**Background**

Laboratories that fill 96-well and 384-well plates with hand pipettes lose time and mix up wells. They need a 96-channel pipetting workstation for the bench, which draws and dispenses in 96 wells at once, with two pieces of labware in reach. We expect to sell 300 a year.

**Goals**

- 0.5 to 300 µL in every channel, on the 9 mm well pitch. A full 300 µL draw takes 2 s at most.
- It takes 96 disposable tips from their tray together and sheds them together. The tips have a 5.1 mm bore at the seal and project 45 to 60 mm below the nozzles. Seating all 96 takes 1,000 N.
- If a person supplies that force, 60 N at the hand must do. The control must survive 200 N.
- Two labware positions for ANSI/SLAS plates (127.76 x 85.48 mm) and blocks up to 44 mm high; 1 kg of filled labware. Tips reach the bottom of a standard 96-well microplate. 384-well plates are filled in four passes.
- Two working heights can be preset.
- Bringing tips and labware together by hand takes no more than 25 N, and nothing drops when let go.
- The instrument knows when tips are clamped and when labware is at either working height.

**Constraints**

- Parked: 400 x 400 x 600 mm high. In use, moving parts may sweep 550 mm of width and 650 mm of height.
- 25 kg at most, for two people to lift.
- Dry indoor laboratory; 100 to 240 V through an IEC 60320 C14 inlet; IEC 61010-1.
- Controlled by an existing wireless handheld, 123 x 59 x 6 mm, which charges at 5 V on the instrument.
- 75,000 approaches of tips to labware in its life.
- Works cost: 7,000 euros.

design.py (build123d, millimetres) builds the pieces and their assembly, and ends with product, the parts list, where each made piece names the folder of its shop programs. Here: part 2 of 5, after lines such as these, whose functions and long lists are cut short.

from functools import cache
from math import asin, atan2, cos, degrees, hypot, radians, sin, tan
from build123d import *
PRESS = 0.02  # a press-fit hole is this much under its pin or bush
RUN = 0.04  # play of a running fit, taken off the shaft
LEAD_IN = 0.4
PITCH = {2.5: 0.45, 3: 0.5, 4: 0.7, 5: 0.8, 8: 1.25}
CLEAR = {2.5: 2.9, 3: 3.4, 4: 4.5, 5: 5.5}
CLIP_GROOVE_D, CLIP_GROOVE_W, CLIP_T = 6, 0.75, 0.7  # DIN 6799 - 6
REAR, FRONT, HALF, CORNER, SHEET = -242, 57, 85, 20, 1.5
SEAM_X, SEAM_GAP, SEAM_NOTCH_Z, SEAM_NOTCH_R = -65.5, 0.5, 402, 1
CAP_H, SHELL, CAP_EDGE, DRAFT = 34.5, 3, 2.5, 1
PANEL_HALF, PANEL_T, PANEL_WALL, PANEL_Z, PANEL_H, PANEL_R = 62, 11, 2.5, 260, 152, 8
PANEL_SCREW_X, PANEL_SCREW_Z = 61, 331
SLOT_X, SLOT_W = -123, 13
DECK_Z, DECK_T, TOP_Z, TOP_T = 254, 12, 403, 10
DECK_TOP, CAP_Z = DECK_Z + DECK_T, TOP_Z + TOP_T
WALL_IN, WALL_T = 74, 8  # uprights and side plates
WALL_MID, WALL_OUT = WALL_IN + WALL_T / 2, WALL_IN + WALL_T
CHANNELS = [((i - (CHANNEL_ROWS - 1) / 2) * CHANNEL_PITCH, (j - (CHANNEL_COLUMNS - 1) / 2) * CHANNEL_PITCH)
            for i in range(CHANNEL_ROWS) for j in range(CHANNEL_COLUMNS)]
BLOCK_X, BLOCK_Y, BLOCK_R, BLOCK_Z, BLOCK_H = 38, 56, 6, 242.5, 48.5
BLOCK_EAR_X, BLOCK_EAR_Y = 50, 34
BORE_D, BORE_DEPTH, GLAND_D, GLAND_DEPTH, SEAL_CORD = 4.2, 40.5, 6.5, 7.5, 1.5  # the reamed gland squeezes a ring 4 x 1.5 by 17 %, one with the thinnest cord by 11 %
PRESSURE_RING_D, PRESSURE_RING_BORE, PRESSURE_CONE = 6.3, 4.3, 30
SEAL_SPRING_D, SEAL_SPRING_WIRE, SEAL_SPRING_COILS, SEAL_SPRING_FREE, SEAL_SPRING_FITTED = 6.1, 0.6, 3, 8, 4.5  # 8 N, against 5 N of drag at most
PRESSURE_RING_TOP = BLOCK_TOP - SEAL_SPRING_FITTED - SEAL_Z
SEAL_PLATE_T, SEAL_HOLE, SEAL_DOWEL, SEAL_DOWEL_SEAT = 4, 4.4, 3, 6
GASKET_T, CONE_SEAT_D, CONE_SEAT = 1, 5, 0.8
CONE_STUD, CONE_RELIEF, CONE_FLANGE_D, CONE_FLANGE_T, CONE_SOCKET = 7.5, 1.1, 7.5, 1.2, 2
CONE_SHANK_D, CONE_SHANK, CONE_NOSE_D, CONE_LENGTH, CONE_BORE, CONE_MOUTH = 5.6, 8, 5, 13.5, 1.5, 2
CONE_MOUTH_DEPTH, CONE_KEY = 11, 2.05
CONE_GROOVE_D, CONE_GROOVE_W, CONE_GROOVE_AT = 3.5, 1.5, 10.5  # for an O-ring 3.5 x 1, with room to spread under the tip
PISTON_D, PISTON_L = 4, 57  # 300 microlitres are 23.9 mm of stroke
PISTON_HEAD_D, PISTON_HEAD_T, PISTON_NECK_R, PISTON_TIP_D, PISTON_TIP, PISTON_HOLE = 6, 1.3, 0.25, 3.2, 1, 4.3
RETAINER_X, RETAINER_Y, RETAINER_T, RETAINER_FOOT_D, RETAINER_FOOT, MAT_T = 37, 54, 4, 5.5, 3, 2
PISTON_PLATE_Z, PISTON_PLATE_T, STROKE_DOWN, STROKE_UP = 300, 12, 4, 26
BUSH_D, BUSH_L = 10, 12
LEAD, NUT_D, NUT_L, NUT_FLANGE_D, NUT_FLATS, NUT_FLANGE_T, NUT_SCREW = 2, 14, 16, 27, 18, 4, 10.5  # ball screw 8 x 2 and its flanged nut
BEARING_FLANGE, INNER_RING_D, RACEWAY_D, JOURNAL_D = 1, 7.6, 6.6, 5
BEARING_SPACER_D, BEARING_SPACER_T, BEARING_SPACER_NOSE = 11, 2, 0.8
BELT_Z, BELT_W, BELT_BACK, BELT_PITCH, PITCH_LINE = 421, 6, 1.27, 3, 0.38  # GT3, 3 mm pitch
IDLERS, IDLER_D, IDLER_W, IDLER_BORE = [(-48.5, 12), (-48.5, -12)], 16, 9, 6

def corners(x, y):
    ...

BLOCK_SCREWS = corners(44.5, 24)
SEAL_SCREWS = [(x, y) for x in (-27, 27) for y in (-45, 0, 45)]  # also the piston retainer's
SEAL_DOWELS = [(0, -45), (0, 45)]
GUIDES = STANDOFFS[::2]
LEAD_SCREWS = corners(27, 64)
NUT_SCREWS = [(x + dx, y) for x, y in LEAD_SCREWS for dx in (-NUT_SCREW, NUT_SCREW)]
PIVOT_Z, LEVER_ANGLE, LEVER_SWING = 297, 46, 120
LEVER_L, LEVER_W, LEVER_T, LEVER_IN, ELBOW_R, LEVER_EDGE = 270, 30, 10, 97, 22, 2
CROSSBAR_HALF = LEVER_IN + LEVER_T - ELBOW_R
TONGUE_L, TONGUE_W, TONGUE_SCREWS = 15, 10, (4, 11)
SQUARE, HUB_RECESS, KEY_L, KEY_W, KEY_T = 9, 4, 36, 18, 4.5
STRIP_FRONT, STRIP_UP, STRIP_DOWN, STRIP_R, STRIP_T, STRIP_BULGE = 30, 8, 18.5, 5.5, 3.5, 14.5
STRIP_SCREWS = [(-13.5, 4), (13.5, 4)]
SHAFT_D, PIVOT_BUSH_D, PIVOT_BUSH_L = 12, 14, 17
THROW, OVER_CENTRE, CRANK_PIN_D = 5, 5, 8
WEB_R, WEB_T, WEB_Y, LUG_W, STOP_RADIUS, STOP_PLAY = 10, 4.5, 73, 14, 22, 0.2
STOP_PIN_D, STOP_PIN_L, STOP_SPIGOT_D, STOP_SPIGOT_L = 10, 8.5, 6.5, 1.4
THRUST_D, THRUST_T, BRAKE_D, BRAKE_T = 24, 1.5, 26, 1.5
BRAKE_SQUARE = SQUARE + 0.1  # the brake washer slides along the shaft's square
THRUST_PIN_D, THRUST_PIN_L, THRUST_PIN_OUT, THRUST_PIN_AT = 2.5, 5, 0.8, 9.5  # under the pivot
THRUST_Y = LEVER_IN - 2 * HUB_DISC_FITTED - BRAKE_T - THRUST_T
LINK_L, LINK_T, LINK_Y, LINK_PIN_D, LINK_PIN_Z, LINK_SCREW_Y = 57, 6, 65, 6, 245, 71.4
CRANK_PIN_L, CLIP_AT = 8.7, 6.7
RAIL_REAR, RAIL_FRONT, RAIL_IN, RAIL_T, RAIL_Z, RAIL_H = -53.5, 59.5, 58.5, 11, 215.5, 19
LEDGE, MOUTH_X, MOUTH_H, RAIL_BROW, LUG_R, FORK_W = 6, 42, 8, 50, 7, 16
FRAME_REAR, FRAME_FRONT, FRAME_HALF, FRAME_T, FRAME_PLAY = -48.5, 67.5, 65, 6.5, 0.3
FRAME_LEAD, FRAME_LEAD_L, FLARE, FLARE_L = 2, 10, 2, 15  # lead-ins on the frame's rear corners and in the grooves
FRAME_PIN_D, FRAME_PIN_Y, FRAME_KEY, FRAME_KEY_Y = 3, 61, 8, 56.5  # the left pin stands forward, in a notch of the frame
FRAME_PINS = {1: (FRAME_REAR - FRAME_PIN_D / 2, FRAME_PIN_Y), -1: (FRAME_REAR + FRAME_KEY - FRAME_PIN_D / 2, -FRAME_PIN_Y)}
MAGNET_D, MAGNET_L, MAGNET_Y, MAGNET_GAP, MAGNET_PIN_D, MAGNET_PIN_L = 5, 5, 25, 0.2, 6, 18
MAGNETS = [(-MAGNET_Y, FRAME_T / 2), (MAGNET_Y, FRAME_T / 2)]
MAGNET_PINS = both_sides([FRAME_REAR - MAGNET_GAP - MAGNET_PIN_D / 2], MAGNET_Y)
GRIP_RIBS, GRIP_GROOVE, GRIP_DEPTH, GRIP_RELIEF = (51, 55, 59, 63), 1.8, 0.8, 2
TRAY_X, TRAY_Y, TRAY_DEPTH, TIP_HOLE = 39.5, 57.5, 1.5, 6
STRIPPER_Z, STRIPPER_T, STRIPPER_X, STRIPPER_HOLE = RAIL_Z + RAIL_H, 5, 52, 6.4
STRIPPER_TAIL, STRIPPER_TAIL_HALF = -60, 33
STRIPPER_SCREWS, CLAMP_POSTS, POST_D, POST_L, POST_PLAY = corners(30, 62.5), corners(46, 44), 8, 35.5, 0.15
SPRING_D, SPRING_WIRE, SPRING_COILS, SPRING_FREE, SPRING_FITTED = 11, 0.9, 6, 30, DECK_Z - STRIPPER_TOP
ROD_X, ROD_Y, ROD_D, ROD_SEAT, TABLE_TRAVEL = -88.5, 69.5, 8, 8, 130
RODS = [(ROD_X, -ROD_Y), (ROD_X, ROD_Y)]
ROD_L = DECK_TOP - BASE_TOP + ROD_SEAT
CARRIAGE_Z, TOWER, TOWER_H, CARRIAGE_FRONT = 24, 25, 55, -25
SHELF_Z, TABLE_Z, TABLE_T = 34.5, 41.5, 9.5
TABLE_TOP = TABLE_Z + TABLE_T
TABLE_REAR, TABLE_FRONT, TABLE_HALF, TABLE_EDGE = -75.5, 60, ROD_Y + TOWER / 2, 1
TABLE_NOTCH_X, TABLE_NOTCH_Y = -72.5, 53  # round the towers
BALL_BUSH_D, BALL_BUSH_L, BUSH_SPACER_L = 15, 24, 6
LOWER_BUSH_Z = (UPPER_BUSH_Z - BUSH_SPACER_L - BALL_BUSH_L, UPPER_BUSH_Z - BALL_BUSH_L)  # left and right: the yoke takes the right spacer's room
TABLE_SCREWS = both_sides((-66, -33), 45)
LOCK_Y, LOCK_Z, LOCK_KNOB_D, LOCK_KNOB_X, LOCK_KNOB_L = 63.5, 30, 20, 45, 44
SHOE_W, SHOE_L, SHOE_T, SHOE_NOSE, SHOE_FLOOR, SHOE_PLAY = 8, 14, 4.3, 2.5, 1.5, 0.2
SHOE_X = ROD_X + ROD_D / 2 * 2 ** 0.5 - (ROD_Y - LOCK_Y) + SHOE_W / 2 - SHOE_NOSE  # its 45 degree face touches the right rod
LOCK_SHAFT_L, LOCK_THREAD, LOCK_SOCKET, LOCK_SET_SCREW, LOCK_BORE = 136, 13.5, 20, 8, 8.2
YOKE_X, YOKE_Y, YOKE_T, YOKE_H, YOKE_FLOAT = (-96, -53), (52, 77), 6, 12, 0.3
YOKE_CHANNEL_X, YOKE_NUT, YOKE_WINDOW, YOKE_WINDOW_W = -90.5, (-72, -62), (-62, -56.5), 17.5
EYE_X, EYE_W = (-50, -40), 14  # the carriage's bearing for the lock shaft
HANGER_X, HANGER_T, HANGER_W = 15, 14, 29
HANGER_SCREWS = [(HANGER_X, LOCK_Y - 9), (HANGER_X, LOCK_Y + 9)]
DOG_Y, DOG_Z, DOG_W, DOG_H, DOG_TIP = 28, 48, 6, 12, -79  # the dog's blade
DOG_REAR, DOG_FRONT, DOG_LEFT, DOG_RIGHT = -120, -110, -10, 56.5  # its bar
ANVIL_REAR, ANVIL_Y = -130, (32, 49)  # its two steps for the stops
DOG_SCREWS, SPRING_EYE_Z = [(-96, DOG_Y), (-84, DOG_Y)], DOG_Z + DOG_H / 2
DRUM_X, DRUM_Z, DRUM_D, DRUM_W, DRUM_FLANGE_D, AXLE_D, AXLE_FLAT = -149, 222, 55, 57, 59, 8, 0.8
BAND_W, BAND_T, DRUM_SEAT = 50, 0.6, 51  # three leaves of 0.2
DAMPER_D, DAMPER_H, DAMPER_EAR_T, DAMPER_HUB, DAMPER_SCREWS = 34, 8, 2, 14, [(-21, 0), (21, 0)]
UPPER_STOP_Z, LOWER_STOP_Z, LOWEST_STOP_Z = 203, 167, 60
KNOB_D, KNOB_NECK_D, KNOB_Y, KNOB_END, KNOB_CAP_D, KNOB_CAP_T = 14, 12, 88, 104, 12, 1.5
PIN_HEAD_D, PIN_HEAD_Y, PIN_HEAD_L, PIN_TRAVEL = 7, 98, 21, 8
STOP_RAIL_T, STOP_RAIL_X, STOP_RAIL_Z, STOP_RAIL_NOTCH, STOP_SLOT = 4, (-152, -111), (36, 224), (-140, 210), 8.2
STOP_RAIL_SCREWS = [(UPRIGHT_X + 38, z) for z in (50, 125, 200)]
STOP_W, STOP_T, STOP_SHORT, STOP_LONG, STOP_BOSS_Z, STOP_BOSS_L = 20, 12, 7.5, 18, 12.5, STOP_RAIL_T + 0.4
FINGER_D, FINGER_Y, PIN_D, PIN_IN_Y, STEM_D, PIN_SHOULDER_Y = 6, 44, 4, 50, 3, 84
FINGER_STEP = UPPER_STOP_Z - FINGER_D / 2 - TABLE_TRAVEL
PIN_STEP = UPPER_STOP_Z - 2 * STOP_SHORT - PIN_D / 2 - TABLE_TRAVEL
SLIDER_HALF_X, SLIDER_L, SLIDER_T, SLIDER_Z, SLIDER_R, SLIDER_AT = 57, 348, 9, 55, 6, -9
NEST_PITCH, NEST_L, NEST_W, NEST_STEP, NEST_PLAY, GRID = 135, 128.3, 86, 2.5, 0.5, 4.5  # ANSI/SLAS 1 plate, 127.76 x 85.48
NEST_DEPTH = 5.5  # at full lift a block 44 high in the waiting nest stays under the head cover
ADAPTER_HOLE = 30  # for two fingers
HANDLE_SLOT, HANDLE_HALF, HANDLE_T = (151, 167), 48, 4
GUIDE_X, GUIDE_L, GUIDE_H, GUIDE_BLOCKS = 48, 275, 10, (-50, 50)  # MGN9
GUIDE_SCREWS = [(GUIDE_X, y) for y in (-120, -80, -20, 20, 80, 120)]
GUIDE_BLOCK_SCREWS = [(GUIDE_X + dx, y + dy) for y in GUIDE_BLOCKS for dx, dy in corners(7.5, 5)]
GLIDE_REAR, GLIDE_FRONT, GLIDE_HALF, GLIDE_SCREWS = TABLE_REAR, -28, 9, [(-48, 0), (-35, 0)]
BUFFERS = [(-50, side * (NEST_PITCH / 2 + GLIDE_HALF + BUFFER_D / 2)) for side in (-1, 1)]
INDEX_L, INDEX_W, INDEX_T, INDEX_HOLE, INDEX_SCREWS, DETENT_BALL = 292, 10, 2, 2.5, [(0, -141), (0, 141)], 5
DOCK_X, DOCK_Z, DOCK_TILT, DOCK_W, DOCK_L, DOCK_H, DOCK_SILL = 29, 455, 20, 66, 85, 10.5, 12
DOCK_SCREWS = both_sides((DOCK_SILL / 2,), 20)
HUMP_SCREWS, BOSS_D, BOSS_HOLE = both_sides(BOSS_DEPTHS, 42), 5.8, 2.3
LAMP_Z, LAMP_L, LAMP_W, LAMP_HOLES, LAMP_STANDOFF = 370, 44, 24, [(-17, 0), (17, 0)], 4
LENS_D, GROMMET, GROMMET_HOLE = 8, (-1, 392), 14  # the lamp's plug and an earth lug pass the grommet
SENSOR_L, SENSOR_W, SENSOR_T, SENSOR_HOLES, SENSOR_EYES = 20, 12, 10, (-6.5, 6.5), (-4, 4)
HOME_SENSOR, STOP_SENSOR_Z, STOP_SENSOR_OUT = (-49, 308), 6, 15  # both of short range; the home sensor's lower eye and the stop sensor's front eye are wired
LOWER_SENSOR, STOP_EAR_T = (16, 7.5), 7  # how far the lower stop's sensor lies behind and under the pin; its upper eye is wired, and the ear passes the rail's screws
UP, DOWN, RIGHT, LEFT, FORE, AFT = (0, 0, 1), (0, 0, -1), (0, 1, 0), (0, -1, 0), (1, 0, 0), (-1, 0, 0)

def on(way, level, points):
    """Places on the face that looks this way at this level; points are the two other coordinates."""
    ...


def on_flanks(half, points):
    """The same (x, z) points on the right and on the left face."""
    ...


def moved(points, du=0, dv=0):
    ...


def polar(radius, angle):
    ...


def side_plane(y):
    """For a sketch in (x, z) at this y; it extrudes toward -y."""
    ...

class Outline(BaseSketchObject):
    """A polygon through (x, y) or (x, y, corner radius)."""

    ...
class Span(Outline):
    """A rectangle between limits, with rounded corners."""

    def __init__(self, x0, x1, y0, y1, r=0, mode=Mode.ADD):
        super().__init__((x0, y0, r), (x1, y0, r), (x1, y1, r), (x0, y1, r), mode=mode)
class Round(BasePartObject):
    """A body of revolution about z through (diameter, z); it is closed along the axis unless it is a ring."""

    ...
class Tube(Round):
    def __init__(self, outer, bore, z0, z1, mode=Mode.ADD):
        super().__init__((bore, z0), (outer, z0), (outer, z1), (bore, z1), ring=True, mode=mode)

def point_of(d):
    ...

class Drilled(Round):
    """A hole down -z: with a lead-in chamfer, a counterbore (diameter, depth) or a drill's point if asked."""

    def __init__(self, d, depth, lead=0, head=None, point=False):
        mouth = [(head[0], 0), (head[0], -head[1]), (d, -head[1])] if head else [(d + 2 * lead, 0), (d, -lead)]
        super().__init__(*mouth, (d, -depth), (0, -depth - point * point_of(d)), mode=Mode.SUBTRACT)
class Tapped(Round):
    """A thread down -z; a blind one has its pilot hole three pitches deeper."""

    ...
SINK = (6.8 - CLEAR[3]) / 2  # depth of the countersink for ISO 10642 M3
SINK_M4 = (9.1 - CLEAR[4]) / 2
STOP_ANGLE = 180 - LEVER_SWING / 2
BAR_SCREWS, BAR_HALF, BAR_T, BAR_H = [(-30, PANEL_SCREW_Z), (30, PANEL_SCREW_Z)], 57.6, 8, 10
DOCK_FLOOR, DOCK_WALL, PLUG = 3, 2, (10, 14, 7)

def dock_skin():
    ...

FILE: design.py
def make_dock_frame():
    """The handheld lies between its lips and stands on the plug"""
    skin, half, rear = dock_skin(), DOCK_W / 2 - DOCK_WALL, DOCK_SILL - PLUG[0] - 0.3
    with BuildPart() as frame:
        add(skin)
        for height, front, y in ((DOCK_FLOOR, DOCK_L - DOCK_WALL, half), (DOCK_H + 0.5, DOCK_SILL - DOCK_WALL, half), (DOCK_H + 0.5, DOCK_SILL + 8, PLUG[1] / 2 + 0.3)):
            with BuildSketch():
                Span(rear, front, -y, y)
            extrude(amount=height, taper=DRAFT, mode=Mode.SUBTRACT)
        with Locations(*DOCK_SCREWS):
            Round((BOSS_D - 0.3, 0), (BOSS_D, DOCK_H + 0.5))
            Round((BOSS_HOLE + 0.1, 0), (BOSS_HOLE - 0.1, DOCK_H + 0.5), mode=Mode.SUBTRACT)
    return frame.part


def panel_body(wall):
    """The front panel's outer body, or with a wall the room in it."""
    with BuildPart() as body:
        with BuildSketch(Plane.YZ):
            Span(wall - PANEL_HALF, PANEL_HALF - wall, wall, PANEL_H - wall)
        extrude(amount=PANEL_T - wall, taper=DRAFT)
        fillet(body.edges().group_by(Axis.X)[-1].filter_by(Axis.Y), PANEL_R - wall)
        fillet([e for e in body.edges() if abs(e.center().Y) > PANEL_HALF - wall - 1 and e.center().X > 0.1], 0.8 if wall else 2)
    return body.part


PANEL_SCREW, PANEL_RECESS = (PANEL_SCREW_X - FRONT, PANEL_SCREW_Z - PANEL_Z), 2.6


def make_front_panel():
    outside, room = panel_body(0), panel_body(PANEL_WALL)
    with BuildPart() as panel:
        add(outside)
        add(room, mode=Mode.SUBTRACT)
        with BuildSketch(Plane.YZ.offset(BAR_T + 0.6)):  # pads for the two side screws
            for side in (1, -1):
                Span(side * BAR_HALF, side * (PANEL_HALF - 1), PANEL_SCREW[1] - 5, PANEL_SCREW[1] + 5)
        extrude(amount=-BAR_T - 0.6, taper=0.6 * DRAFT)
        with Locations(*on_flanks(PANEL_HALF, [PANEL_SCREW])):
            Drilled(CLEAR[2.5], PANEL_HALF - BAR_HALF, head=(5, PANEL_RECESS))
        with Locations(*on(FORE, PANEL_T, [(0, LAMP_Z - PANEL_Z)])):  # for the status lamp
            Drilled(LENS_D + 0.2, PANEL_WALL)
    return panel.part


def make_panel_bar():
    """Screwed to the head cover; the front panel hangs on its ends"""
    with BuildPart() as bar:
        with BuildSketch(Plane.YZ):
            Rectangle(2 * BAR_HALF, BAR_H)
        extrude(amount=BAR_T)
        with Locations(*on(AFT, 0, moved(BAR_SCREWS, dv=-PANEL_SCREW_Z))):
            Tapped(3, BAR_T, through=True)
        with Locations(*on_flanks(BAR_HALF, [(PANEL_SCREW_X - FRONT, 0)])):
            Tapped(2.5, 8)
    return bar.part


def make_lamp_lens():
    with BuildPart() as lens:
        Round((LENS_D + 4, -1.5), (LENS_D + 4, 0), (LENS_D, 0), (LENS_D, PANEL_WALL - 0.3), (LENS_D - 0.6, PANEL_WALL))
    return lens.part


def pivot_strip(side):
    """Closes the head cover's slot and swells round the lever's shaft; y = 0 lies on the side plate."""
    rear = SEAM_X + SEAM_GAP
    with BuildPart() as strip:
        with BuildSketch(Plane.XY.offset(-STRIP_DOWN)):
            Outline((rear, 0), (STRIP_FRONT, 0), (STRIP_FRONT, STRIP_T + 0.5), (5, STRIP_BULGE, 18), (-8, STRIP_BULGE, 18), (-36, STRIP_T, 40), (rear, STRIP_T))
        extrude(amount=STRIP_UP + STRIP_DOWN)
        with BuildSketch(side_plane(STRIP_BULGE)):
            Span(2 * rear, STRIP_FRONT, -STRIP_DOWN, STRIP_UP, STRIP_R)
        extrude(amount=STRIP_BULGE, mode=Mode.INTERSECT)
        with Locations(*on(LEFT, 0, [(0, 0)])):
            Drilled(PIVOT_BUSH_D + 0.02, STRIP_BULGE, lead=0.3)
        with BuildSketch(side_plane(STRIP_BULGE)):  # seat and pin hole of the lever's thrust washer
            Circle(BRAKE_D / 2 + 0.5)
        extrude(amount=WALL_OUT + STRIP_BULGE - THRUST_Y, mode=Mode.SUBTRACT)
        with Locations(*on(RIGHT, THRUST_Y - WALL_OUT, [(0, -THRUST_PIN_AT)])):
            Drilled(THRUST_PIN_D - PRESS, THRUST_PIN_L + 0.5, point=True)
        with Locations(*on(LEFT, 0, STRIP_SCREWS)):
            Tapped(3, 7)
        if side < 0:
            mirror(about=Plane.XZ, mode=Mode.REPLACE)
    return strip.part


def make_right_strip():
    return pivot_strip(1)


def make_left_strip():
    return pivot_strip(-1)


# Pipetting head

def make_cylinder_block():
    """96 bores, each with a gland for seal, pressure ring and spring at the top, and a thread for its cone below."""
    with BuildPart() as block:
        with BuildSketch():
            quarter = [(BLOCK_EAR_X, BLOCK_EAR_Y, 4), (BLOCK_X, BLOCK_EAR_Y, 3.5), (BLOCK_X, BLOCK_Y, BLOCK_R)]
            half = quarter + [(-x, y, r) for x, y, r in reversed(quarter)]
            Outline(*half, *[(-x, -y, r) for x, y, r in half])
        extrude(amount=DECK_Z - BLOCK_Z)
        with BuildSketch():
            RectangleRounded(2 * BLOCK_X, 2 * BLOCK_Y, BLOCK_R)
        extrude(amount=BLOCK_H)
        core, floor = 4 - PITCH[4], BLOCK_H - BORE_DEPTH
        with Locations(*CHANNELS):
            Round((4, 0), (4, CONE_STUD), (core, CONE_STUD), (core, floor - point_of(BORE_D - core)), (BORE_D, floor),
                  (BORE_D, BLOCK_H - GLAND_DEPTH), (GLAND_D, BLOCK_H - GLAND_DEPTH), (GLAND_D, BLOCK_H - 0.3), (GLAND_D + 0.6, BLOCK_H), mode=Mode.SUBTRACT)
        with Locations(*on(UP, BLOCK_H, SEAL_DOWELS)):
            Drilled(SEAL_DOWEL - PRESS, SEAL_DOWEL_SEAT + 1, lead=0.3, point=True)
        with Locations(*on(UP, BLOCK_H, SEAL_SCREWS)):
            Tapped(3, 7)
        with Locations(*on(DOWN, 0, BLOCK_SCREWS)):
            Tapped(4, DECK_Z - BLOCK_Z, through=True)
    return block.part


@cache
def make_pressure_ring():
    """Its cone keeps the seal on the gland's floor and on the piston; z = 0 is the middle of the seal."""
    slope = radians(PRESSURE_CONE)
    outer, inner = (SEAL_CORD / 2 / cos(slope) + (PISTON_D + SEAL_CORD - d) / 2 * tan(slope) for d in (PRESSURE_RING_D, PRESSURE_RING_BORE))
    with BuildPart() as ring:
        Round((PRESSURE_RING_D, outer), (PRESSURE_RING_D, PRESSURE_RING_TOP), (PRESSURE_RING_BORE, PRESSURE_RING_TOP), (PRESSURE_RING_BORE, inner), ring=True)
    return ring.part


@cache
def make_seal_spring():
    """It presses harder than the piston can drag, so that the seal has no end play."""
    with BuildPart() as spring:
        Tube(SEAL_SPRING_D, SEAL_SPRING_D - 2 * SEAL_SPRING_WIRE, 0, SEAL_SPRING_FITTED)
    return spring.part


def make_seal_plate():
    """It holds the 96 springs down. Two dowels centre it on the block, so that it touches no piston."""
    with BuildPart() as plate:
        with BuildSketch():
            RectangleRounded(2 * BLOCK_X, 2 * BLOCK_Y, BLOCK_R)
        extrude(amount=SEAL_PLATE_T)
        with Locations(*on(UP, SEAL_PLATE_T, CHANNELS)):
            Drilled(SEAL_HOLE, SEAL_PLATE_T, lead=0.3)
        with Locations(*on(UP, SEAL_PLATE_T, SEAL_DOWELS)):
            Drilled(SEAL_DOWEL + 0.02, SEAL_PLATE_T)
        with Locations(*on(UP, SEAL_PLATE_T, SEAL_SCREWS)):
            Drilled(CLEAR[3], SEAL_PLATE_T, lead=SINK)
    return plate.part


def make_cone_gasket():
    with BuildPart() as gasket:
        with BuildSketch():
            RectangleRounded(2 * BLOCK_X - 2, 2 * BLOCK_Y - 2, BLOCK_R - 1)
            with Locations(*CHANNELS):
                Circle(CONE_SEAT_D / 2 + 0.1, mode=Mode.SUBTRACT)
        extrude(amount=GASKET_T)
    return gasket.part


@cache
def make_cone():
    """z = 0 is the flange, which squeezes the gasket by a fifth when the seat meets the block; a hexagon key enters its nose."""
    top, bottom = CONE_GROOVE_W / 2 - CONE_GROOVE_AT, -CONE_GROOVE_W / 2 - CONE_GROOVE_AT
    with BuildPart() as cone:
        Round((3.1, CONE_STUD), (4, CONE_STUD - 0.45), (4, CONE_SEAT + CONE_RELIEF), (3.1, CONE_SEAT + CONE_RELIEF), (3.1, CONE_SEAT),
              (CONE_SEAT_D, CONE_SEAT), (CONE_SEAT_D, 0), (CONE_FLANGE_D, 0), (CONE_FLANGE_D, -CONE_FLANGE_T),
              (CONE_SHANK_D, -CONE_FLANGE_T), (CONE_SHANK_D, 0.3 - CONE_SHANK), (CONE_NOSE_D, -CONE_SHANK), (CONE_NOSE_D, top), (CONE_GROOVE_D, top),
              (CONE_GROOVE_D, bottom), (CONE_NOSE_D, bottom), (CONE_NOSE_D, 1.2 - CONE_LENGTH), (CONE_NOSE_D - 1, -CONE_LENGTH))
        with Locations((0, 0, CONE_STUD)):
            Drilled(CONE_BORE, CONE_STUD + CONE_LENGTH)
        with Locations(*on(DOWN, -CONE_LENGTH, [(0, 0)])):
            Drilled(CONE_MOUTH, CONE_MOUTH_DEPTH, point=True)
        with BuildSketch(Plane.XY.offset(-CONE_LENGTH)):
            RegularPolygon(CONE_KEY / 2, 6, major_radius=False)
        extrude(amount=CONE_SOCKET, mode=Mode.SUBTRACT)
    return cone.part


@cache
def make_piston():
    """It hangs by its head and floats to its O-ring, which its tapered tip passes without cutting it."""
    top = PISTON_L + PISTON_HEAD_T
    with BuildPart() as piston:
        Round((PISTON_TIP_D, 0), (PISTON_D, PISTON_TIP), (PISTON_D, PISTON_L), (PISTON_HEAD_D, PISTON_L), (PISTON_HEAD_D, top))
        fillet(piston.edges().filter_by(GeomType.CIRCLE).filter_by_position(Axis.Z, PISTON_L - 0.01, top + 0.01), PISTON_NECK_R)
    return piston.part


def make_piston_plate():
    """Waisted to pass the links, and bevelled to pass the eccentrics; two ears run on the standoffs."""
    (gx, gy), (sx, sy), ear, bevel = GUIDES[0], LEAD_SCREWS[0], 7.5, 8
    edge, waist, end, neck = sx + NUT_FLANGE_D / 2, sx - NUT_FLANGE_D / 2, sy + NUT_FLATS / 2, BLOCK_Y + 1.5
    half = [(edge, gy - ear, 3.5), (gx + ear, gy - ear, ear), (gx + ear, gy + ear, ear), (edge, gy + ear, 3.2), (edge, end, 2),
            (waist + bevel, end, 4), (waist, end - bevel, 4), (waist, neck, 3.5), (-waist, neck, 3.5), (-waist, end - bevel, 4), (-waist - bevel, end, 4), (-edge, end, 2)]
    with BuildPart() as plate:
        with BuildSketch():
            Outline(*half, *[(-x, -y, r) for x, y, r in half])
        extrude(amount=PISTON_PLATE_T)
        with Locations(*on(UP, PISTON_PLATE_T, CHANNELS)):
            Drilled(PISTON_HOLE, PISTON_PLATE_T, lead=0.3)
        with Locations(*on(UP, PISTON_PLATE_T, GUIDES)):
            Drilled(BUSH_D - PRESS, PISTON_PLATE_T, lead=LEAD_IN)
        with Locations(*on(UP, PISTON_PLATE_T, LEAD_SCREWS)):
            Drilled(NUT_D + 0.5, PISTON_PLATE_T, lead=0.3)
        with Locations(*on(UP, PISTON_PLATE_T, NUT_SCREWS + SEAL_SCREWS)):
            Tapped(3, PISTON_PLATE_T, through=True)
    return plate.part


def make_piston_retainer():
    """It stands on six feet, and squeezes the mat by 15 % onto the pistons' heads."""
    with BuildPart() as retainer:
        with BuildSketch(Plane.XY.offset(RETAINER_FOOT)):
            RectangleRounded(2 * RETAINER_X, 2 * RETAINER_Y, 4)
        extrude(amount=RETAINER_T)
        with BuildSketch():
            with Locations(*SEAL_SCREWS):
                Circle(RETAINER_FOOT_D / 2)
        extrude(amount=RETAINER_FOOT)
        with Locations(*on(UP, RETAINER_FOOT + RETAINER_T, SEAL_SCREWS)):
            Drilled(CLEAR[3], RETAINER_FOOT + RETAINER_T)
    return retainer.part


def make_piston_mat():
    """Keeps every head on the piston plate, without end play."""
    with BuildPart() as mat:
        with BuildSketch():
            RectangleRounded(2 * RETAINER_X, 2 * RETAINER_Y, 4)
            with Locations(*SEAL_SCREWS):
                Circle(RETAINER_FOOT_D / 2 + 0.25, mode=Mode.SUBTRACT)
        extrude(amount=MAT_T)
    return mat.part


@cache
def make_bearing_spacer():
    """Its wide face, z = 0, takes the rim of a preload spring; its nose meets the screw's shoulder or the lower bearing's inner ring."""
    flange = BEARING_SPACER_T - BEARING_SPACER_NOSE
    with BuildPart() as spacer:
        Round((BEARING_SPACER_D, 0), (BEARING_SPACER_D, flange), (INNER_RING_D, flange), (INNER_RING_D, BEARING_SPACER_T))
        with Locations((0, 0, BEARING_SPACER_T)):
            Drilled(JOURNAL_D + 0.1, BEARING_SPACER_T)
    return spacer.part


IDLER_SLEEVE_L = BELT_Z - CAP_Z + IDLER_W / 2 + 0.1


@cache
def make_idler_sleeve():
    """z = 0 lies against the top plate."""
    collar, d = BELT_Z - CAP_Z - IDLER_W / 2 - 0.1, IDLER_BORE - RUN
    with BuildPart() as sleeve:
        Round((9, 0), (9, collar), (d, collar), (d, IDLER_SLEEVE_L - 0.2), (d - 0.4, IDLER_SLEEVE_L))
        with Locations((0, 0, IDLER_SLEEVE_L)):
            Drilled(4.2, IDLER_SLEEVE_L)
    return sleeve.part


# Lever and tip clamp

@cache
def make_lever_arm():
    """x runs from the pivot to the elbow, z outward from the inner face."""
    end, middle = LEVER_T - ELBOW_R, LEVER_L - LEVER_T / 2
    with BuildPart() as arm:
        with BuildSketch(side_plane(LEVER_W / 2)):
            Outline((-LEVER_W / 2, 0), (LEVER_L - LEVER_T, 0, ELBOW_R - LEVER_T), (LEVER_L - LEVER_T, end), (LEVER_L, end),
                    (LEVER_L, LEVER_T, ELBOW_R), (-LEVER_W / 2, LEVER_T))
        extrude(amount=LEVER_W)
        with BuildSketch():
            Span(-LEVER_W / 2, 2 * LEVER_L, -LEVER_W / 2, LEVER_W / 2, LEVER_W / 2)
        extrude(amount=2 * ELBOW_R, both=True, mode=Mode.INTERSECT)
        along = [e for e in arm.edges() if e.center().Z > end + 0.1 and e.bounding_box().size.X > 1]
        fillet(along, LEVER_EDGE)
        with BuildSketch(Plane.XY.offset(end)):  # the tongue for the crossbar
            with Locations((middle, 0)):
                Rectangle(LEVER_T, TONGUE_W - 0.1)
        extrude(amount=-TONGUE_L)
        with Locations(*on(RIGHT, TONGUE_W / 2, [(middle, end - z) for z in TONGUE_SCREWS])):
            Tapped(3, TONGUE_W, through=True)
        with BuildSketch():  # the pocket for the hub key
            with Locations(((KEY_L - KEY_W) / 2, 0)):
                SlotOverall(KEY_L, KEY_W)
        extrude(amount=KEY_T, mode=Mode.SUBTRACT)
        with Locations((0, 0, LEVER_T)):
            Drilled(CLEAR[4], LEVER_T, head=(8, HUB_RECESS))
    return arm.part


@cache
def make_hub_key():
    """Spreads the torque of the shaft's square over the aluminium arm"""
    with BuildPart() as key:
        with BuildSketch():
            with Locations(((KEY_L - KEY_W) / 2, 0)):
                SlotOverall(KEY_L - RUN, KEY_W - RUN)
            Rectangle(SQUARE, SQUARE, mode=Mode.SUBTRACT)
        extrude(amount=KEY_T)
    return key.part


@cache
def make_brake_washer():
    """The shaft's square turns it on the bronze washer, so that nothing slides under the hub springs"""
    with BuildPart() as washer:
        with BuildSketch():
            Circle(BRAKE_D / 2)
            Rectangle(BRAKE_SQUARE, BRAKE_SQUARE, mode=Mode.SUBTRACT)
        extrude(amount=BRAKE_T)
    return washer.part


CROSSBAR_SCREWS = [(0, side * (CROSSBAR_HALF - z)) for side in (1, -1) for z in TONGUE_SCREWS]
CROSSBAR_SPOTFACE = 3.5


def make_crossbar():
    """Its forked ends take the arms' tongues"""
    with BuildPart() as bar:
        with BuildSketch():
            RectangleRounded(LEVER_T, LEVER_W, LEVER_EDGE)
        extrude(amount=CROSSBAR_HALF, both=True)
        with BuildSketch(Plane.YZ):
            with GridLocations(0, 2 * CROSSBAR_HALF, 1, 2):
                Rectangle(TONGUE_W, 2 * TONGUE_L + 0.4)
        extrude(amount=LEVER_T, both=True, mode=Mode.SUBTRACT)
        with Locations(*on(LEFT, -LEVER_W / 2, CROSSBAR_SCREWS)):
            Drilled(CLEAR[3], LEVER_W / 2, head=(6, CROSSBAR_SPOTFACE))
    return bar.part


CRANK_PIN = polar(THROW, -OVER_CENTRE)
SHAFT_END = LEVER_IN + KEY_T - WEB_Y
SHAFT_L = THRUST_Y + THRUST_T - 0.5 - WEB_Y  # the square begins inside the bronze washer, which may wear


def eccentric(side):
    """Stub shaft, and a web with the crank pin and a lug for the stop. x points up when locked, z outward from the web"""
    d, pin, groove = SHAFT_D - RUN, CRANK_PIN_D - RUN, -WEB_T - CLIP_AT
    with BuildPart() as shaft:
        with BuildSketch() as web:
            Circle(WEB_R)
            with Locations(polar(STOP_RADIUS / 2, STOP_ANGLE)):
                SlotCenterToCenter(STOP_RADIUS, LUG_W, rotation=STOP_ANGLE)
            fillet([v for v in web.vertices() if abs(hypot(v.X, v.Y) - WEB_R) < 0.01 and v.Y > 0.1], 3.5)
        extrude(amount=-WEB_T)
        Round((d, 0), (d, SHAFT_L))
        with BuildSketch(Plane.XY.offset(SHAFT_L)):
            Rectangle(SQUARE - RUN, SQUARE - RUN, rotation=LEVER_ANGLE)
            Circle(d / 2, mode=Mode.INTERSECT)
        extrude(amount=SHAFT_END - SHAFT_L)
        with Locations(CRANK_PIN):
            Round((pin, -WEB_T), (pin, groove), (CLIP_GROOVE_D, groove), (CLIP_GROOVE_D, groove - CLIP_GROOVE_W),
                  (pin, groove - CLIP_GROOVE_W), (pin, -WEB_T - CRANK_PIN_L))
        with Locations(polar(STOP_RADIUS, STOP_ANGLE)):
            Drilled(STOP_SPIGOT_D, STOP_SPIGOT_L + 0.1)
        with Locations(*on(DOWN, -WEB_T, [polar(STOP_RADIUS, STOP_ANGLE)])):
            Drilled(CLEAR[4], WEB_T, lead=SINK_M4)
        with Locations((0, 0, SHAFT_END)):
            Tapped(4, 10)
        if side < 0:
            mirror(about=Plane.XZ, mode=Mode.REPLACE)
    return shaft.part


def make_right_eccentric():
    return eccentric(1)


def make_left_eccentric():
    return eccentric(-1)


@cache
def make_lever_stop():
    """z = 0 is the shoulder, which a screw draws against the web"""
    spigot = STOP_SPIGOT_D - RUN
    with BuildPart() as stop:
        Round((spigot - 0.6, -STOP_SPIGOT_L), (spigot, 0.3 - STOP_SPIGOT_L), (spigot, 0), (STOP_PIN_D, 0), (STOP_PIN_D, STOP_PIN_L - 0.5), (STOP_PIN_D - 1, STOP_PIN_L))
        with Locations((0, 0, STOP_PIN_L)):
            Tapped(4, STOP_PIN_L + STOP_SPIGOT_L, through=True)
    return stop.part


@cache
def make_link():
    """x runs from the rail's pin to the crank pin"""
    with BuildPart() as link:
        with BuildSketch():
            Outline((-6, -6, 6), (LINK_L - 16, -6, 20), (LINK_L - 10, -7.5), (LINK_L + 7.5, -7.5, 7.5), (LINK_L + 7.5, 7.5, 7.5),
                    (LINK_L - 10, 7.5), (LINK_L - 16, 6, 20), (-6, 6, 6))
        extrude(amount=LINK_T / 2, both=True)
        with Locations((0, 0, LINK_T / 2)):
            Drilled(LINK_PIN_D + 0.03, LINK_T, lead=0.3)
        with Locations((LINK_L, 0, LINK_T / 2)):
            Drilled(CRANK_PIN_D, LINK_T, lead=0.3)
    return link.part


GROOVE_DEPTH, FLARE_END = FRAME_HALF + FRAME_PLAY - RAIL_IN, MOUTH_X + MOUTH_H / 2

def rail(side):
    """The loading frame slides in its groove, and the link lifts it by the fork; y = 0 is the inner face."""
    pin, mouth = LINK_PIN_Z - RAIL_Z, LEDGE + MOUTH_H
    with BuildPart() as body:
        with BuildSketch(side_plane(RAIL_T)):
            Outline((RAIL_REAR, 0), (RAIL_FRONT, 0), (RAIL_FRONT, LEDGE, 1), (MOUTH_X, LEDGE, MOUTH_H / 2), (MOUTH_X, mouth, MOUTH_H / 2),
                    (RAIL_BROW, mouth, 1), (RAIL_BROW, RAIL_H), (LUG_R, RAIL_H, 3.2), (LUG_R, pin + LUG_R, LUG_R),
                    (-LUG_R, pin + LUG_R, LUG_R), (-LUG_R, RAIL_H, 3.2), (RAIL_REAR, RAIL_H))
        extrude(amount=RAIL_T)
        with BuildSketch(side_plane(FORK_W)):
            Outline((-LUG_R, RAIL_H), (LUG_R, RAIL_H), (LUG_R, pin + LUG_R, LUG_R), (-LUG_R, pin + LUG_R, LUG_R))
        extrude(amount=FORK_W - RAIL_T)
        with BuildSketch(Plane.XY.offset(LEDGE)):
            Outline((RAIL_REAR, 0), (FLARE_END + 5, 0), (FLARE_END + 5, GROOVE_DEPTH + FLARE), (FLARE_END, GROOVE_DEPTH + FLARE),
                    (FLARE_END - FLARE_L, GROOVE_DEPTH), (RAIL_REAR, GROOVE_DEPTH))
        extrude(amount=FRAME_T + FRAME_PLAY, mode=Mode.SUBTRACT)
        with BuildSketch(Plane.XY.offset(pin - LUG_R)):
            with Locations((0, LINK_Y - RAIL_IN)):
                Rectangle(4 * LUG_R, LINK_T + 0.4)
        extrude(amount=2 * LUG_R, mode=Mode.SUBTRACT)
        with Locations(*on(LEFT, 0, [(0, pin)])):
            Drilled(LINK_PIN_D + 0.02, FORK_W, lead=0.3)
        with Locations(*on(FORE, LUG_R, [(LINK_SCREW_Y - RAIL_IN, pin)])):
            Tapped(3, LUG_R, through=True)
        with Locations(*on(UP, RAIL_H, [(x, y - RAIL_IN) for x, y in STRIPPER_SCREWS if y > 0])):
            Tapped(4, RAIL_H - LEDGE - 1, through=True)
        with Locations((FRAME_PINS[side][0], FRAME_PIN_Y - RAIL_IN, RAIL_H)):
            Drilled(FRAME_PIN_D - PRESS, RAIL_H, lead=0.3)
        if side < 0:
            mirror(about=Plane.XZ, mode=Mode.REPLACE)
    return body.part


def make_right_rail():
    return rail(1)


def make_left_rail():
    return rail(-1)


def make_stripper_plate():
    """Ties the rails together, and pushes the tips off as they sink. Its tail holds the pins for the frame's magnets"""
    half = RAIL_IN + RAIL_T
    with BuildPart() as plate:
        with BuildSketch():
            side = [(STRIPPER_X, half, 6), (-STRIPPER_X, half, 6), (-STRIPPER_X, STRIPPER_TAIL_HALF, 3), (STRIPPER_TAIL, STRIPPER_TAIL_HALF, 4)]
            Outline(*side, *[(x, -y, r) for x, y, r in reversed(side)])
            with GridLocations(0, 2 * half, 1, 2):
                RectangleRounded(2 * LUG_R + 7, 2 * RAIL_T + 3, 1.5, mode=Mode.SUBTRACT)
            with Locations(*CHANNELS):
                Circle(STRIPPER_HOLE / 2, mode=Mode.SUBTRACT)
            with Locations(*STRIPPER_SCREWS):
                Circle(CLEAR[4] / 2, mode=Mode.SUBTRACT)
        extrude(amount=STRIPPER_T)
        with Locations(*on(DOWN, 0, CLAMP_POSTS)):
            Drilled(CLEAR[3], STRIPPER_T, lead=SINK)
        with Locations(*on(DOWN, 0, MAGNET_PINS)):
            Drilled(MAGNET_PIN_D - PRESS, STRIPPER_T, lead=0.3)
    return plate.part


@cache
def make_clamp_post():
    d = POST_D - POST_PLAY
    with BuildPart() as post:
        Round((d, 0), (d, POST_L - 0.6), (d - 1.2, POST_L))
        with Locations(*on(DOWN, 0, [(0, 0)])):
            Tapped(3, 9)
    return post.part


@cache
def make_clamp_spring():
    with BuildPart() as spring:
        Tube(SPRING_D, SPRING_D - 2 * SPRING_WIRE, 0, SPRING_FITTED)
    return spring.part


def make_loading_frame():
    """The tip tray lies in its rebate, with its notch on the key beside the ribbed grip. The floor backs the tray at every tip"""
    key, nose = FRAME_REAR + FRAME_KEY, FRAME_HALF - FRAME_LEAD
    with BuildPart() as frame:
        with BuildSketch():
            Outline((FRAME_FRONT, -FRAME_HALF, 4), (FRAME_FRONT, FRAME_HALF, 4), (FRAME_REAR + FRAME_LEAD_L, FRAME_HALF, 10), (FRAME_REAR, nose, 1.5),
                    (FRAME_REAR, -FRAME_KEY_Y, 3), (key, -FRAME_KEY_Y, 3.2), (key, -nose, 1.5), (key + FRAME_LEAD_L, -FRAME_HALF, 10))
        extrude(amount=FRAME_T)
        with BuildSketch(Plane.XY.offset(FRAME_T)):
            RectangleRounded(2 * TRAY_X, 2 * TRAY_Y, 3.5)
            with Locations((TRAY_X + 2, 0)):
                Circle(4.5, mode=Mode.SUBTRACT)
        extrude(amount=-TRAY_DEPTH, mode=Mode.SUBTRACT)
        with BuildSketch(Plane.XY.offset(FRAME_T)):
            with Locations(*[(x, 0) for x in GRIP_RIBS]):
                Rectangle(GRIP_GROOVE, 2 * FRAME_HALF)
        extrude(amount=-GRIP_DEPTH, mode=Mode.SUBTRACT)
        with BuildSketch():
            Span(MOUTH_X + 3, FRAME_FRONT, -FRAME_HALF, FRAME_HALF)
        extrude(amount=GRIP_RELIEF, mode=Mode.SUBTRACT)
        with Locations(*on(UP, FRAME_T, CHANNELS)):
            Drilled(TIP_HOLE, FRAME_T)
        with Locations(*on(AFT, FRAME_REAR, MAGNETS)):
            Drilled(MAGNET_D + 0.1, MAGNET_L, point=True)
    return frame.part


# Lifting table

def make_guide_rod():
    with BuildPart() as rod:
        Round((ROD_D - 1, 0), (ROD_D, 0.5), (ROD_D, ROD_L - 0.5), (ROD_D - 1, ROD_L))
        with Locations(*on(DOWN, 0, [(0, 0)])):
            Tapped(4, 10)
    return rod.part


def make_carriage():
    """Two towers for the ball bushings, a bridge between them and a shelf for the table. The right foot is hollow for the clamp yoke."""
    rear, front, shelf = ROD_X - TOWER / 2, ROD_X + TOWER / 2, SHELF_Z - CARRIAGE_Z
    with BuildPart() as carriage:
        with BuildSketch():
            for side in (1, -1):
                Outline((rear, side * (TABLE_HALF - TOWER)), (front, side * (TABLE_HALF - TOWER)), (front, side * TABLE_HALF, 10), (rear, side * TABLE_HALF))
            Span(*EYE_X, LOCK_Y - EYE_W / 2, LOCK_Y + EYE_W / 2, 1)
        extrude(amount=shelf)
        with BuildSketch(Plane.XY.offset(shelf)):
            Span(rear, CARRIAGE_FRONT, -TABLE_HALF, TABLE_HALF)
        extrude(amount=TABLE_Z - SHELF_Z)
        with BuildSketch(Plane.XY.offset(shelf)):
            Span(rear, front, -TABLE_HALF, TABLE_HALF)
        extrude(amount=TABLE_TOP - SHELF_Z)
        with BuildSketch(Plane.XY.offset(shelf)):
            with Locations(*RODS):
                Rectangle(TOWER, TOWER)
        extrude(amount=TOWER_H - shelf)
        for rod, floor in zip(RODS, LOWER_BUSH_Z):
            with Locations((*rod, TOWER_H)):
                Drilled(BALL_BUSH_D + 0.03, CARRIAGE_Z + TOWER_H - floor, lead=0.5)
                Drilled(ROD_D + 1, TOWER_H)
        with Locations(*on(UP, TABLE_Z - CARRIAGE_Z, TABLE_SCREWS)):
            Drilled(CLEAR[4], TABLE_Z - SHELF_Z)
        with BuildSketch(Plane.XY.offset(DOG_Z - CARRIAGE_Z)):  # the dog's groove
            Span(rear, front, DOG_Y - DOG_W / 2 - RUN, DOG_Y + DOG_W / 2 + RUN)
        extrude(amount=TABLE_TOP - DOG_Z, mode=Mode.SUBTRACT)
        with Locations(*on(UP, DOG_Z - CARRIAGE_Z, DOG_SCREWS)):
            Tapped(3, 9)
        for x, height in ((YOKE_X[0] - YOKE_FLOAT, YOKE_T), (front, YOKE_H + 0.5)):  # room for the yoke's plate and for its nut
            with BuildSketch():
                Span(x, EYE_X[0], YOKE_Y[0] - YOKE_FLOAT, YOKE_Y[1] + YOKE_FLOAT, 3.3)
            extrude(amount=height, mode=Mode.SUBTRACT)
        with Locations(*on(FORE, EYE_X[1], [(LOCK_Y, LOCK_Z - CARRIAGE_Z)])):
            Drilled(LOCK_BORE, EYE_X[1] - EYE_X[0])
    return carriage.part


def make_clamp_yoke():
    """Anvil, nut and, beyond the clip's window, the stop of the release in one. It floats on the right rod,
    so that neither end of the lock's turn loads the ball bushings"""
    axis, channel = [(LOCK_Y, LOCK_Z - CARRIAGE_Z)], (SHOE_W + SHOE_PLAY) / 2
    with BuildPart() as yoke:
        with BuildSketch():
            Span(*YOKE_X, *YOKE_Y, 3.5)
            Span(*YOKE_WINDOW, LOCK_Y - YOKE_WINDOW_W / 2, LOCK_Y + YOKE_WINDOW_W / 2, 2.6, mode=Mode.SUBTRACT)
        extrude(amount=YOKE_H)
        with BuildSketch(Plane.XY.offset(YOKE_T)):
            Span(YOKE_X[0], YOKE_NUT[0], *YOKE_Y)
        extrude(amount=YOKE_H - YOKE_T, mode=Mode.SUBTRACT)
        with BuildSketch(Plane.XY.offset(SHOE_FLOOR)):
            Span(YOKE_CHANNEL_X, YOKE_NUT[0], LOCK_Y - channel, LOCK_Y + channel, 1.6)
        extrude(amount=YOKE_T - SHOE_FLOOR, mode=Mode.SUBTRACT)
        with Locations(*on(UP, YOKE_T, RODS[1:])):
            Drilled(ROD_D + 0.1, YOKE_T)
        with Locations(*on(FORE, YOKE_X[1], axis)):
            Drilled(LOCK_BORE + 0.3, YOKE_X[1] - YOKE_WINDOW[1])
        with Locations(*on(FORE, YOKE_NUT[1], axis)):
            Tapped(8, YOKE_NUT[1] - YOKE_NUT[0] + 2 * PITCH[8], through=True)
    return yoke.part


@cache
def make_bush_spacer():
    with BuildPart() as spacer:
        Tube(BALL_BUSH_D - 0.3, 10, 0, BUSH_SPACER_L)
    return spacer.part


GUIDE_SEAT_Z, HANGER_SPOTFACE = SLIDER_Z - GUIDE_H, 4.5


def make_table():
    """The slider's two guide blocks stand in the rebate along its front."""
    with BuildPart() as table:
        with BuildSketch():
            side = [(TABLE_FRONT, TABLE_HALF, 4), (TABLE_NOTCH_X, TABLE_HALF, 0), (TABLE_NOTCH_X, TABLE_NOTCH_Y + 1, 3.2), (TABLE_REAR, TABLE_NOTCH_Y - 1, 2)]
            Outline(*side, *[(x, -y, r) for x, y, r in reversed(side)])
        extrude(amount=TABLE_T)
        chamfer(table.edges().group_by(Axis.Z)[-1], TABLE_EDGE)
        with BuildSketch(Plane.XY.offset(GUIDE_SEAT_Z - TABLE_Z)):
            Span(GUIDE_X - 10, TABLE_FRONT, -TABLE_HALF, TABLE_HALF)
        extrude(amount=TABLE_T, mode=Mode.SUBTRACT)
        with Locations(*on(DOWN, 0, TABLE_SCREWS)):
            Tapped(4, 6.1)
        with Locations(*on(DOWN, 0, GUIDE_BLOCK_SCREWS)):
            Drilled(CLEAR[3], TABLE_T, lead=SINK)
        with Locations(*on(UP, TABLE_T, HANGER_SCREWS)):
            Drilled(CLEAR[4], TABLE_T, head=(8, HANGER_SPOTFACE))
        with Locations(*on(UP, TABLE_T, GLIDE_SCREWS)):
            Tapped(3, TABLE_T, through=True)
        with Locations((0, 0, TABLE_T)):
            Tapped(8, TABLE_T, through=True)
    return table.part


def make_glide_bar():
    """The slider's rear rests on it, and its buffers stop against its flanks."""
    height = SLIDER_Z - TABLE_TOP
    with BuildPart() as bar:
        with BuildSketch():
            Span(GLIDE_REAR, GLIDE_FRONT, -GLIDE_HALF, GLIDE_HALF, 1.5)
        extrude(amount=height)
        with Locations(*on(UP, height, GLIDE_SCREWS)):
            Drilled(CLEAR[3], height, lead=SINK + 0.3)
    return bar.part


def make_slider():
    """Each nest has a step half a channel pitch larger than a plate, for the four 384-well offsets; the loose 384 adapter then fills the nest under it."""
    nests = [(0, -NEST_PITCH / 2), (0, NEST_PITCH / 2)]
    with BuildPart() as slider:
        with BuildSketch():
            RectangleRounded(2 * SLIDER_HALF_X, SLIDER_L, SLIDER_R)
        extrude(amount=SLIDER_T)
        fillet(slider.edges().group_by(Axis.Z)[-1], 1)
        for depth, grow in ((NEST_STEP, GRID - NEST_PLAY), (NEST_DEPTH, 0)):
            with BuildSketch(Plane.XY.offset(SLIDER_T)):
                with Locations(*nests):
                    Rectangle(NEST_W + grow, NEST_L + grow)
                    with Locations(*corners((NEST_W + grow) / 2 - 1.8, (NEST_L + grow) / 2 - 2.6)):
                        SlotOverall(8, 5.2)
            extrude(amount=-depth, mode=Mode.SUBTRACT)
        with BuildSketch():
            for side in (1, -1):
                Span(-HANDLE_HALF, HANDLE_HALF, side * HANDLE_SLOT[0], side * HANDLE_SLOT[1], 3.5)
        extrude(amount=SLIDER_T, mode=Mode.SUBTRACT)
        with BuildSketch():
            for side in (1, -1):
                Span(-SLIDER_HALF_X, SLIDER_HALF_X, side * (HANDLE_SLOT[0] + 4), side * SLIDER_L / 2)
        extrude(amount=SLIDER_T - HANDLE_T, mode=Mode.SUBTRACT)
        with Locations(*on(DOWN, 0, GUIDE_SCREWS + INDEX_SCREWS + BUFFERS)):
            Tapped(3, 5.8)
    return slider.part


def make_adapter():
    """Loose in a nest, it fills it up to the step, so that a 384-well plate can shift there"""
    with BuildPart() as adapter:
        with BuildSketch():
            RectangleRounded(NEST_W - NEST_PLAY, NEST_L - NEST_PLAY, 3)
            Circle(ADAPTER_HOLE / 2, mode=Mode.SUBTRACT)
        extrude(amount=NEST_DEPTH - NEST_STEP)
    return adapter.part


def make_index_strip():
    """The detent ball clicks into its holes, 4.5 mm apart"""
    with BuildPart() as strip:
        with BuildSketch():
            RectangleRounded(INDEX_W, INDEX_L, 2)
            with GridLocations(0, GRID, 1, round(NEST_PITCH / GRID) + 1):
                Circle(INDEX_HOLE / 2, mode=Mode.SUBTRACT)
            with Locations(*INDEX_SCREWS):
                Circle(CLEAR[3] / 2, mode=Mode.SUBTRACT)
        extrude(amount=INDEX_T)
    return strip.part


def make_lock_hanger():
    """The lock shaft's front bearing; z = 0 lies against the table"""
    height = TABLE_Z - CARRIAGE_Z
    with BuildPart() as hanger:
        with BuildSketch():
            RectangleRounded(HANGER_T, HANGER_W, 2)
        extrude(amount=-height)
        with Locations(*moved(HANGER_SCREWS, -HANGER_X, -LOCK_Y)):
            Tapped(4, 9)
        with Locations(*on(FORE, HANGER_T / 2, [(0, LOCK_Z - TABLE_Z)])):
            Drilled(LOCK_BORE, HANGER_T, lead=LEAD_IN)
    return hanger.part


LOCK_TIP_X = SHOE_X + SHOE_L
LOCK_FLAT, LOCK_CLIP_X = 0.9, YOKE_WINDOW[1] - PITCH[8] - CLIP_T  # after one turn the clip meets the yoke, and ends the release
LOCK_GROOVE = LOCK_CLIP_X - LOCK_TIP_X


def make_lock_shaft():
    """z = 0 is the tip that pushes the shoe"""
    with BuildPart() as shaft:
        Round((6.4, 0), (8, 0.8), (8, LOCK_SHAFT_L - 0.8), (6.4, LOCK_SHAFT_L))
        Tube(8, CLIP_GROOVE_D, LOCK_GROOVE, LOCK_GROOVE + CLIP_GROOVE_W, mode=Mode.SUBTRACT)
        with BuildSketch(Plane.YZ.offset(4 - LOCK_FLAT)):
            with Locations((0, LOCK_KNOB_X + LOCK_SET_SCREW - LOCK_TIP_X)):
                Rectangle(8, 7)
        extrude(amount=LOCK_FLAT, mode=Mode.SUBTRACT)
    return shaft.part


def make_lock_knob():
    """Knurled. The table is lifted by it."""
    with BuildPart() as knob:
        Round((LOCK_KNOB_D - 1, 0), (LOCK_KNOB_D, 0.5), (LOCK_KNOB_D, LOCK_KNOB_L - 1.5), (LOCK_KNOB_D - 3, LOCK_KNOB_L))
        with Locations(*on(DOWN, 0, [(0, 0)])):
            Tapped(8, LOCK_SOCKET)
        with Locations(*on(FORE, LOCK_KNOB_D / 2, [(0, LOCK_SET_SCREW)])):
            Tapped(4, LOCK_KNOB_D / 2, through=True)
    return knob.part


def make_clamp_shoe():
    """It lies in the yoke's channel, with x = 0 at its nose; its slanted face wedges the right rod against the yoke"""
    half = SHOE_W / 2
    with BuildPart() as shoe:
        with BuildSketch():
            Outline((0, -half, 0.5), (SHOE_L, -half, 1.7), (SHOE_L, half, 1.7), (SHOE_NOSE, half), (0, half - SHOE_NOSE))
        extrude(amount=SHOE_T)
    return shoe.part


def make_dog():
    """Its blade reaches through the inner wall. The bar takes the balance spring, the high step the finger and the low step the pin"""
    near, far = DOG_Y - DOG_W / 2, DOG_Y + DOG_W / 2
    with BuildPart() as dog:
        with BuildSketch():
            Outline((DOG_REAR, DOG_LEFT, 2), (DOG_FRONT, DOG_LEFT, 2), (DOG_FRONT, near, 3.2), (DOG_TIP, near, 1), (DOG_TIP, far, 1), (DOG_FRONT, far, 3.2),
                    (DOG_FRONT, DOG_RIGHT), (ANVIL_REAR, DOG_RIGHT), (ANVIL_REAR, ANVIL_Y[0]), (DOG_REAR, ANVIL_Y[0], 3.2))
        extrude(amount=DOG_H)
        with BuildSketch():
            Span(ANVIL_REAR, DOG_FRONT, ANVIL_Y[0], ANVIL_Y[1])
        extrude(amount=FINGER_STEP - DOG_Z)
        with BuildSketch(Plane.XY.offset(PIN_STEP - DOG_Z)):
            Span(ANVIL_REAR, DOG_FRONT, ANVIL_Y[1], DOG_RIGHT)
        extrude(amount=DOG_H, mode=Mode.SUBTRACT)
        with Locations(*on(UP, DOG_H, DOG_SCREWS)):
            Drilled(CLEAR[3], DOG_H)
        with Locations(*on(AFT, DOG_REAR, [(0, SPRING_EYE_Z - DOG_Z)])):
            Tapped(4, DOG_FRONT - DOG_REAR, through=True)
    return dog.part


def make_drum():
    """The damper's case is screwed to its -z face"""
    half, inner = DRUM_W / 2, DRUM_SEAT / 2
    with BuildPart() as drum:
        Round((DRUM_FLANGE_D, -half), (DRUM_FLANGE_D, -inner), (DRUM_D, -inner), (DRUM_D, inner), (DRUM_FLANGE_D, inner), (DRUM_FLANGE_D, half))
        with Locations((0, 0, half)):
            Drilled(AXLE_D + 0.2, DRUM_W)
        with Locations(*on(DOWN, -half, DAMPER_SCREWS)):
            Drilled(BOSS_HOLE, 13, point=True)
    return drum.part


DRUM_CLIPS = (-DRUM_W / 2 - DAMPER_H - 0.2 - CLIP_GROOVE_W, DRUM_W / 2 + 0.2)


def make_drum_axle():
    """Its flat holds the damper's rotor still"""
    with BuildPart() as axle:
        Round((AXLE_D - 0.6, -WALL_IN), (AXLE_D, 0.3 - WALL_IN), (AXLE_D, WALL_IN - 0.3), (AXLE_D - 0.6, WALL_IN))
        for z in DRUM_CLIPS:
            Tube(AXLE_D, CLIP_GROOVE_D, z, z + CLIP_GROOVE_W, mode=Mode.SUBTRACT)
        with BuildSketch(Plane.YZ.offset(AXLE_D / 2 - AXLE_FLAT)):
            Span(-AXLE_D / 2, AXLE_D / 2, -WALL_IN, -DRUM_W / 2)
        extrude(amount=AXLE_FLAT, mode=Mode.SUBTRACT)
        with Locations(*on(DOWN, -WALL_IN, [(0, 0)]), (0, 0, WALL_IN)):
            Tapped(4, 10)
    return axle.part


# Height stops

def make_stop_rail():
    """Drawn flat: y is the height over the bench"""
    low, high = LOWEST_STOP_Z - STOP_BOSS_Z, UPPER_STOP_Z + STOP_BOSS_Z
    (rear, front), (bottom, top), (notch_x, notch_z) = STOP_RAIL_X, STOP_RAIL_Z, STOP_RAIL_NOTCH
    with BuildPart() as plate:
        with BuildSketch():
            with Locations((-SLOT_X, 0)):
                Outline((rear, bottom, 3), (front, bottom, 3), (front, top, 3), (notch_x, top, 3), (notch_x, notch_z, 3), (rear, notch_z, 3))
                Span(SLOT_X - STOP_SLOT / 2, SLOT_X + STOP_SLOT / 2, low - 4, high + 4, STOP_SLOT / 2, mode=Mode.SUBTRACT)
                with Locations(*STOP_RAIL_SCREWS):
                    Circle(CLEAR[4] / 2, mode=Mode.SUBTRACT)
        extrude(amount=STOP_RAIL_T)
    return plate.part


def stop_block(lower):
    """The nut of a stop knob; the two stand with their short ends together. Its boss runs in the rail's slot, where a washer keeps it"""
    with BuildPart() as block:
        with BuildSketch(side_plane(0)):
            Span(-STOP_W / 2, STOP_W / 2, -STOP_SHORT, STOP_LONG, 1.5)
        extrude(amount=STOP_T)
        if lower:  # the ear that holds the sensor behind the dog's path
            near, far, end = STOP_W / 2 - 2, LOWER_SENSOR[0] + SENSOR_W / 2, LOWER_SENSOR[1] - SENSOR_L / 2
            with BuildSketch(side_plane(STOP_EAR_T - STOP_T)):
                Outline((near, end), (far, end, 1.5), (far, STOP_LONG, 1.5), (near, STOP_LONG))
            extrude(amount=STOP_EAR_T)
        with BuildSketch(side_plane(0)):
            with Locations((0, STOP_BOSS_Z)):
                Circle(4)
        extrude(amount=-STOP_BOSS_L)
        with Locations(*on(RIGHT, STOP_BOSS_L, [(0, STOP_BOSS_Z)])):
            Tapped(4, 9)
        with Locations(*on(RIGHT, 0, [(0, 0)])):
            Tapped(8, STOP_T, through=True)
        holes = [(LOWER_SENSOR[0], LOWER_SENSOR[1] + dz) for dz in SENSOR_HOLES] if lower else [(x, STOP_SENSOR_Z) for x in SENSOR_HOLES]
        with Locations(*on(LEFT, -STOP_T, holes)):
            Tapped(3, STOP_EAR_T, through=lower)
    return block.part


def make_stop_block():
    return stop_block(False)


def make_lower_block():
    return stop_block(True)


STUD_L, KNOB_NECK, KNOB_L = STOP_RAIL_T + STOP_T, KNOB_Y - WALL_IN, KNOB_END - WALL_IN
PIN_SEAT = KNOB_END - PIN_HEAD_Y + PIN_TRAVEL
KNOB_STUD = [(6.4, -STUD_L), (8, 0.8 - STUD_L), (8, -2.5), (6.2, -2.5), (6.2, 0), (KNOB_NECK_D, 0), (KNOB_NECK_D, KNOB_NECK - 1), (KNOB_D, KNOB_NECK)]


def make_upper_knob():
    """Knurled. z = 0 clamps the rail; the finger on its stud meets the dog."""
    finger = FINGER_Y - WALL_IN
    with BuildPart() as knob:
        Round((FINGER_D - 0.6, finger), (FINGER_D, finger + 0.3), (FINGER_D, -STUD_L), *KNOB_STUD[1:], (KNOB_D, KNOB_L - 0.3), (KNOB_D - 0.6, KNOB_L))
        with Locations((0, 0, KNOB_L)):
            Drilled(KNOB_CAP_D, KNOB_CAP_T)
    return knob.part


def make_knob_cap():
    with BuildPart() as cap:
        Round((KNOB_CAP_D - 0.1, 0), (KNOB_CAP_D - 0.1, KNOB_CAP_T + 0.2), (KNOB_CAP_D - 1.1, KNOB_CAP_T + 0.7))
    return cap.part


PIN_RING_AT, PIN_GROOVE_D, PIN_GROOVE_W, PIN_DETENT_D = 2.5, 5.5, 1.5, 7.3
PIN_DETENTS = [PIN_HEAD_Y + PIN_RING_AT - WALL_IN - travel for travel in (0, PIN_TRAVEL)]


def make_lower_knob():
    """Knurled, and hollow for the stop pin, whose O-ring clicks into two shallow grooves."""
    with BuildPart() as knob:
        Round(*KNOB_STUD, (KNOB_D, KNOB_L - 6), (KNOB_D - 3, KNOB_L - 4.5), (KNOB_D - 3, KNOB_L - 0.5), (KNOB_D - 4, KNOB_L))
        with Locations(*on(DOWN, -STUD_L, [(0, 0)])):
            Drilled(STEM_D + 0.1, STUD_L + KNOB_L, head=(PIN_D + 0.1, PIN_SHOULDER_Y - WALL_IN + STUD_L))
        with Locations((0, 0, KNOB_L)):
            Drilled(PIN_HEAD_D + 0.1, PIN_SEAT)
        for z in PIN_DETENTS:
            Tube(PIN_DETENT_D, PIN_HEAD_D, z - PIN_GROOVE_W / 2, z + PIN_GROOVE_W / 2, mode=Mode.SUBTRACT)
    return knob.part


PIN_Y = PIN_IN_Y + PIN_TRAVEL
PIN_BODY, PIN_STEM, PIN_THREAD = PIN_SHOULDER_Y - PIN_Y, PIN_HEAD_Y - PIN_Y, 4.5
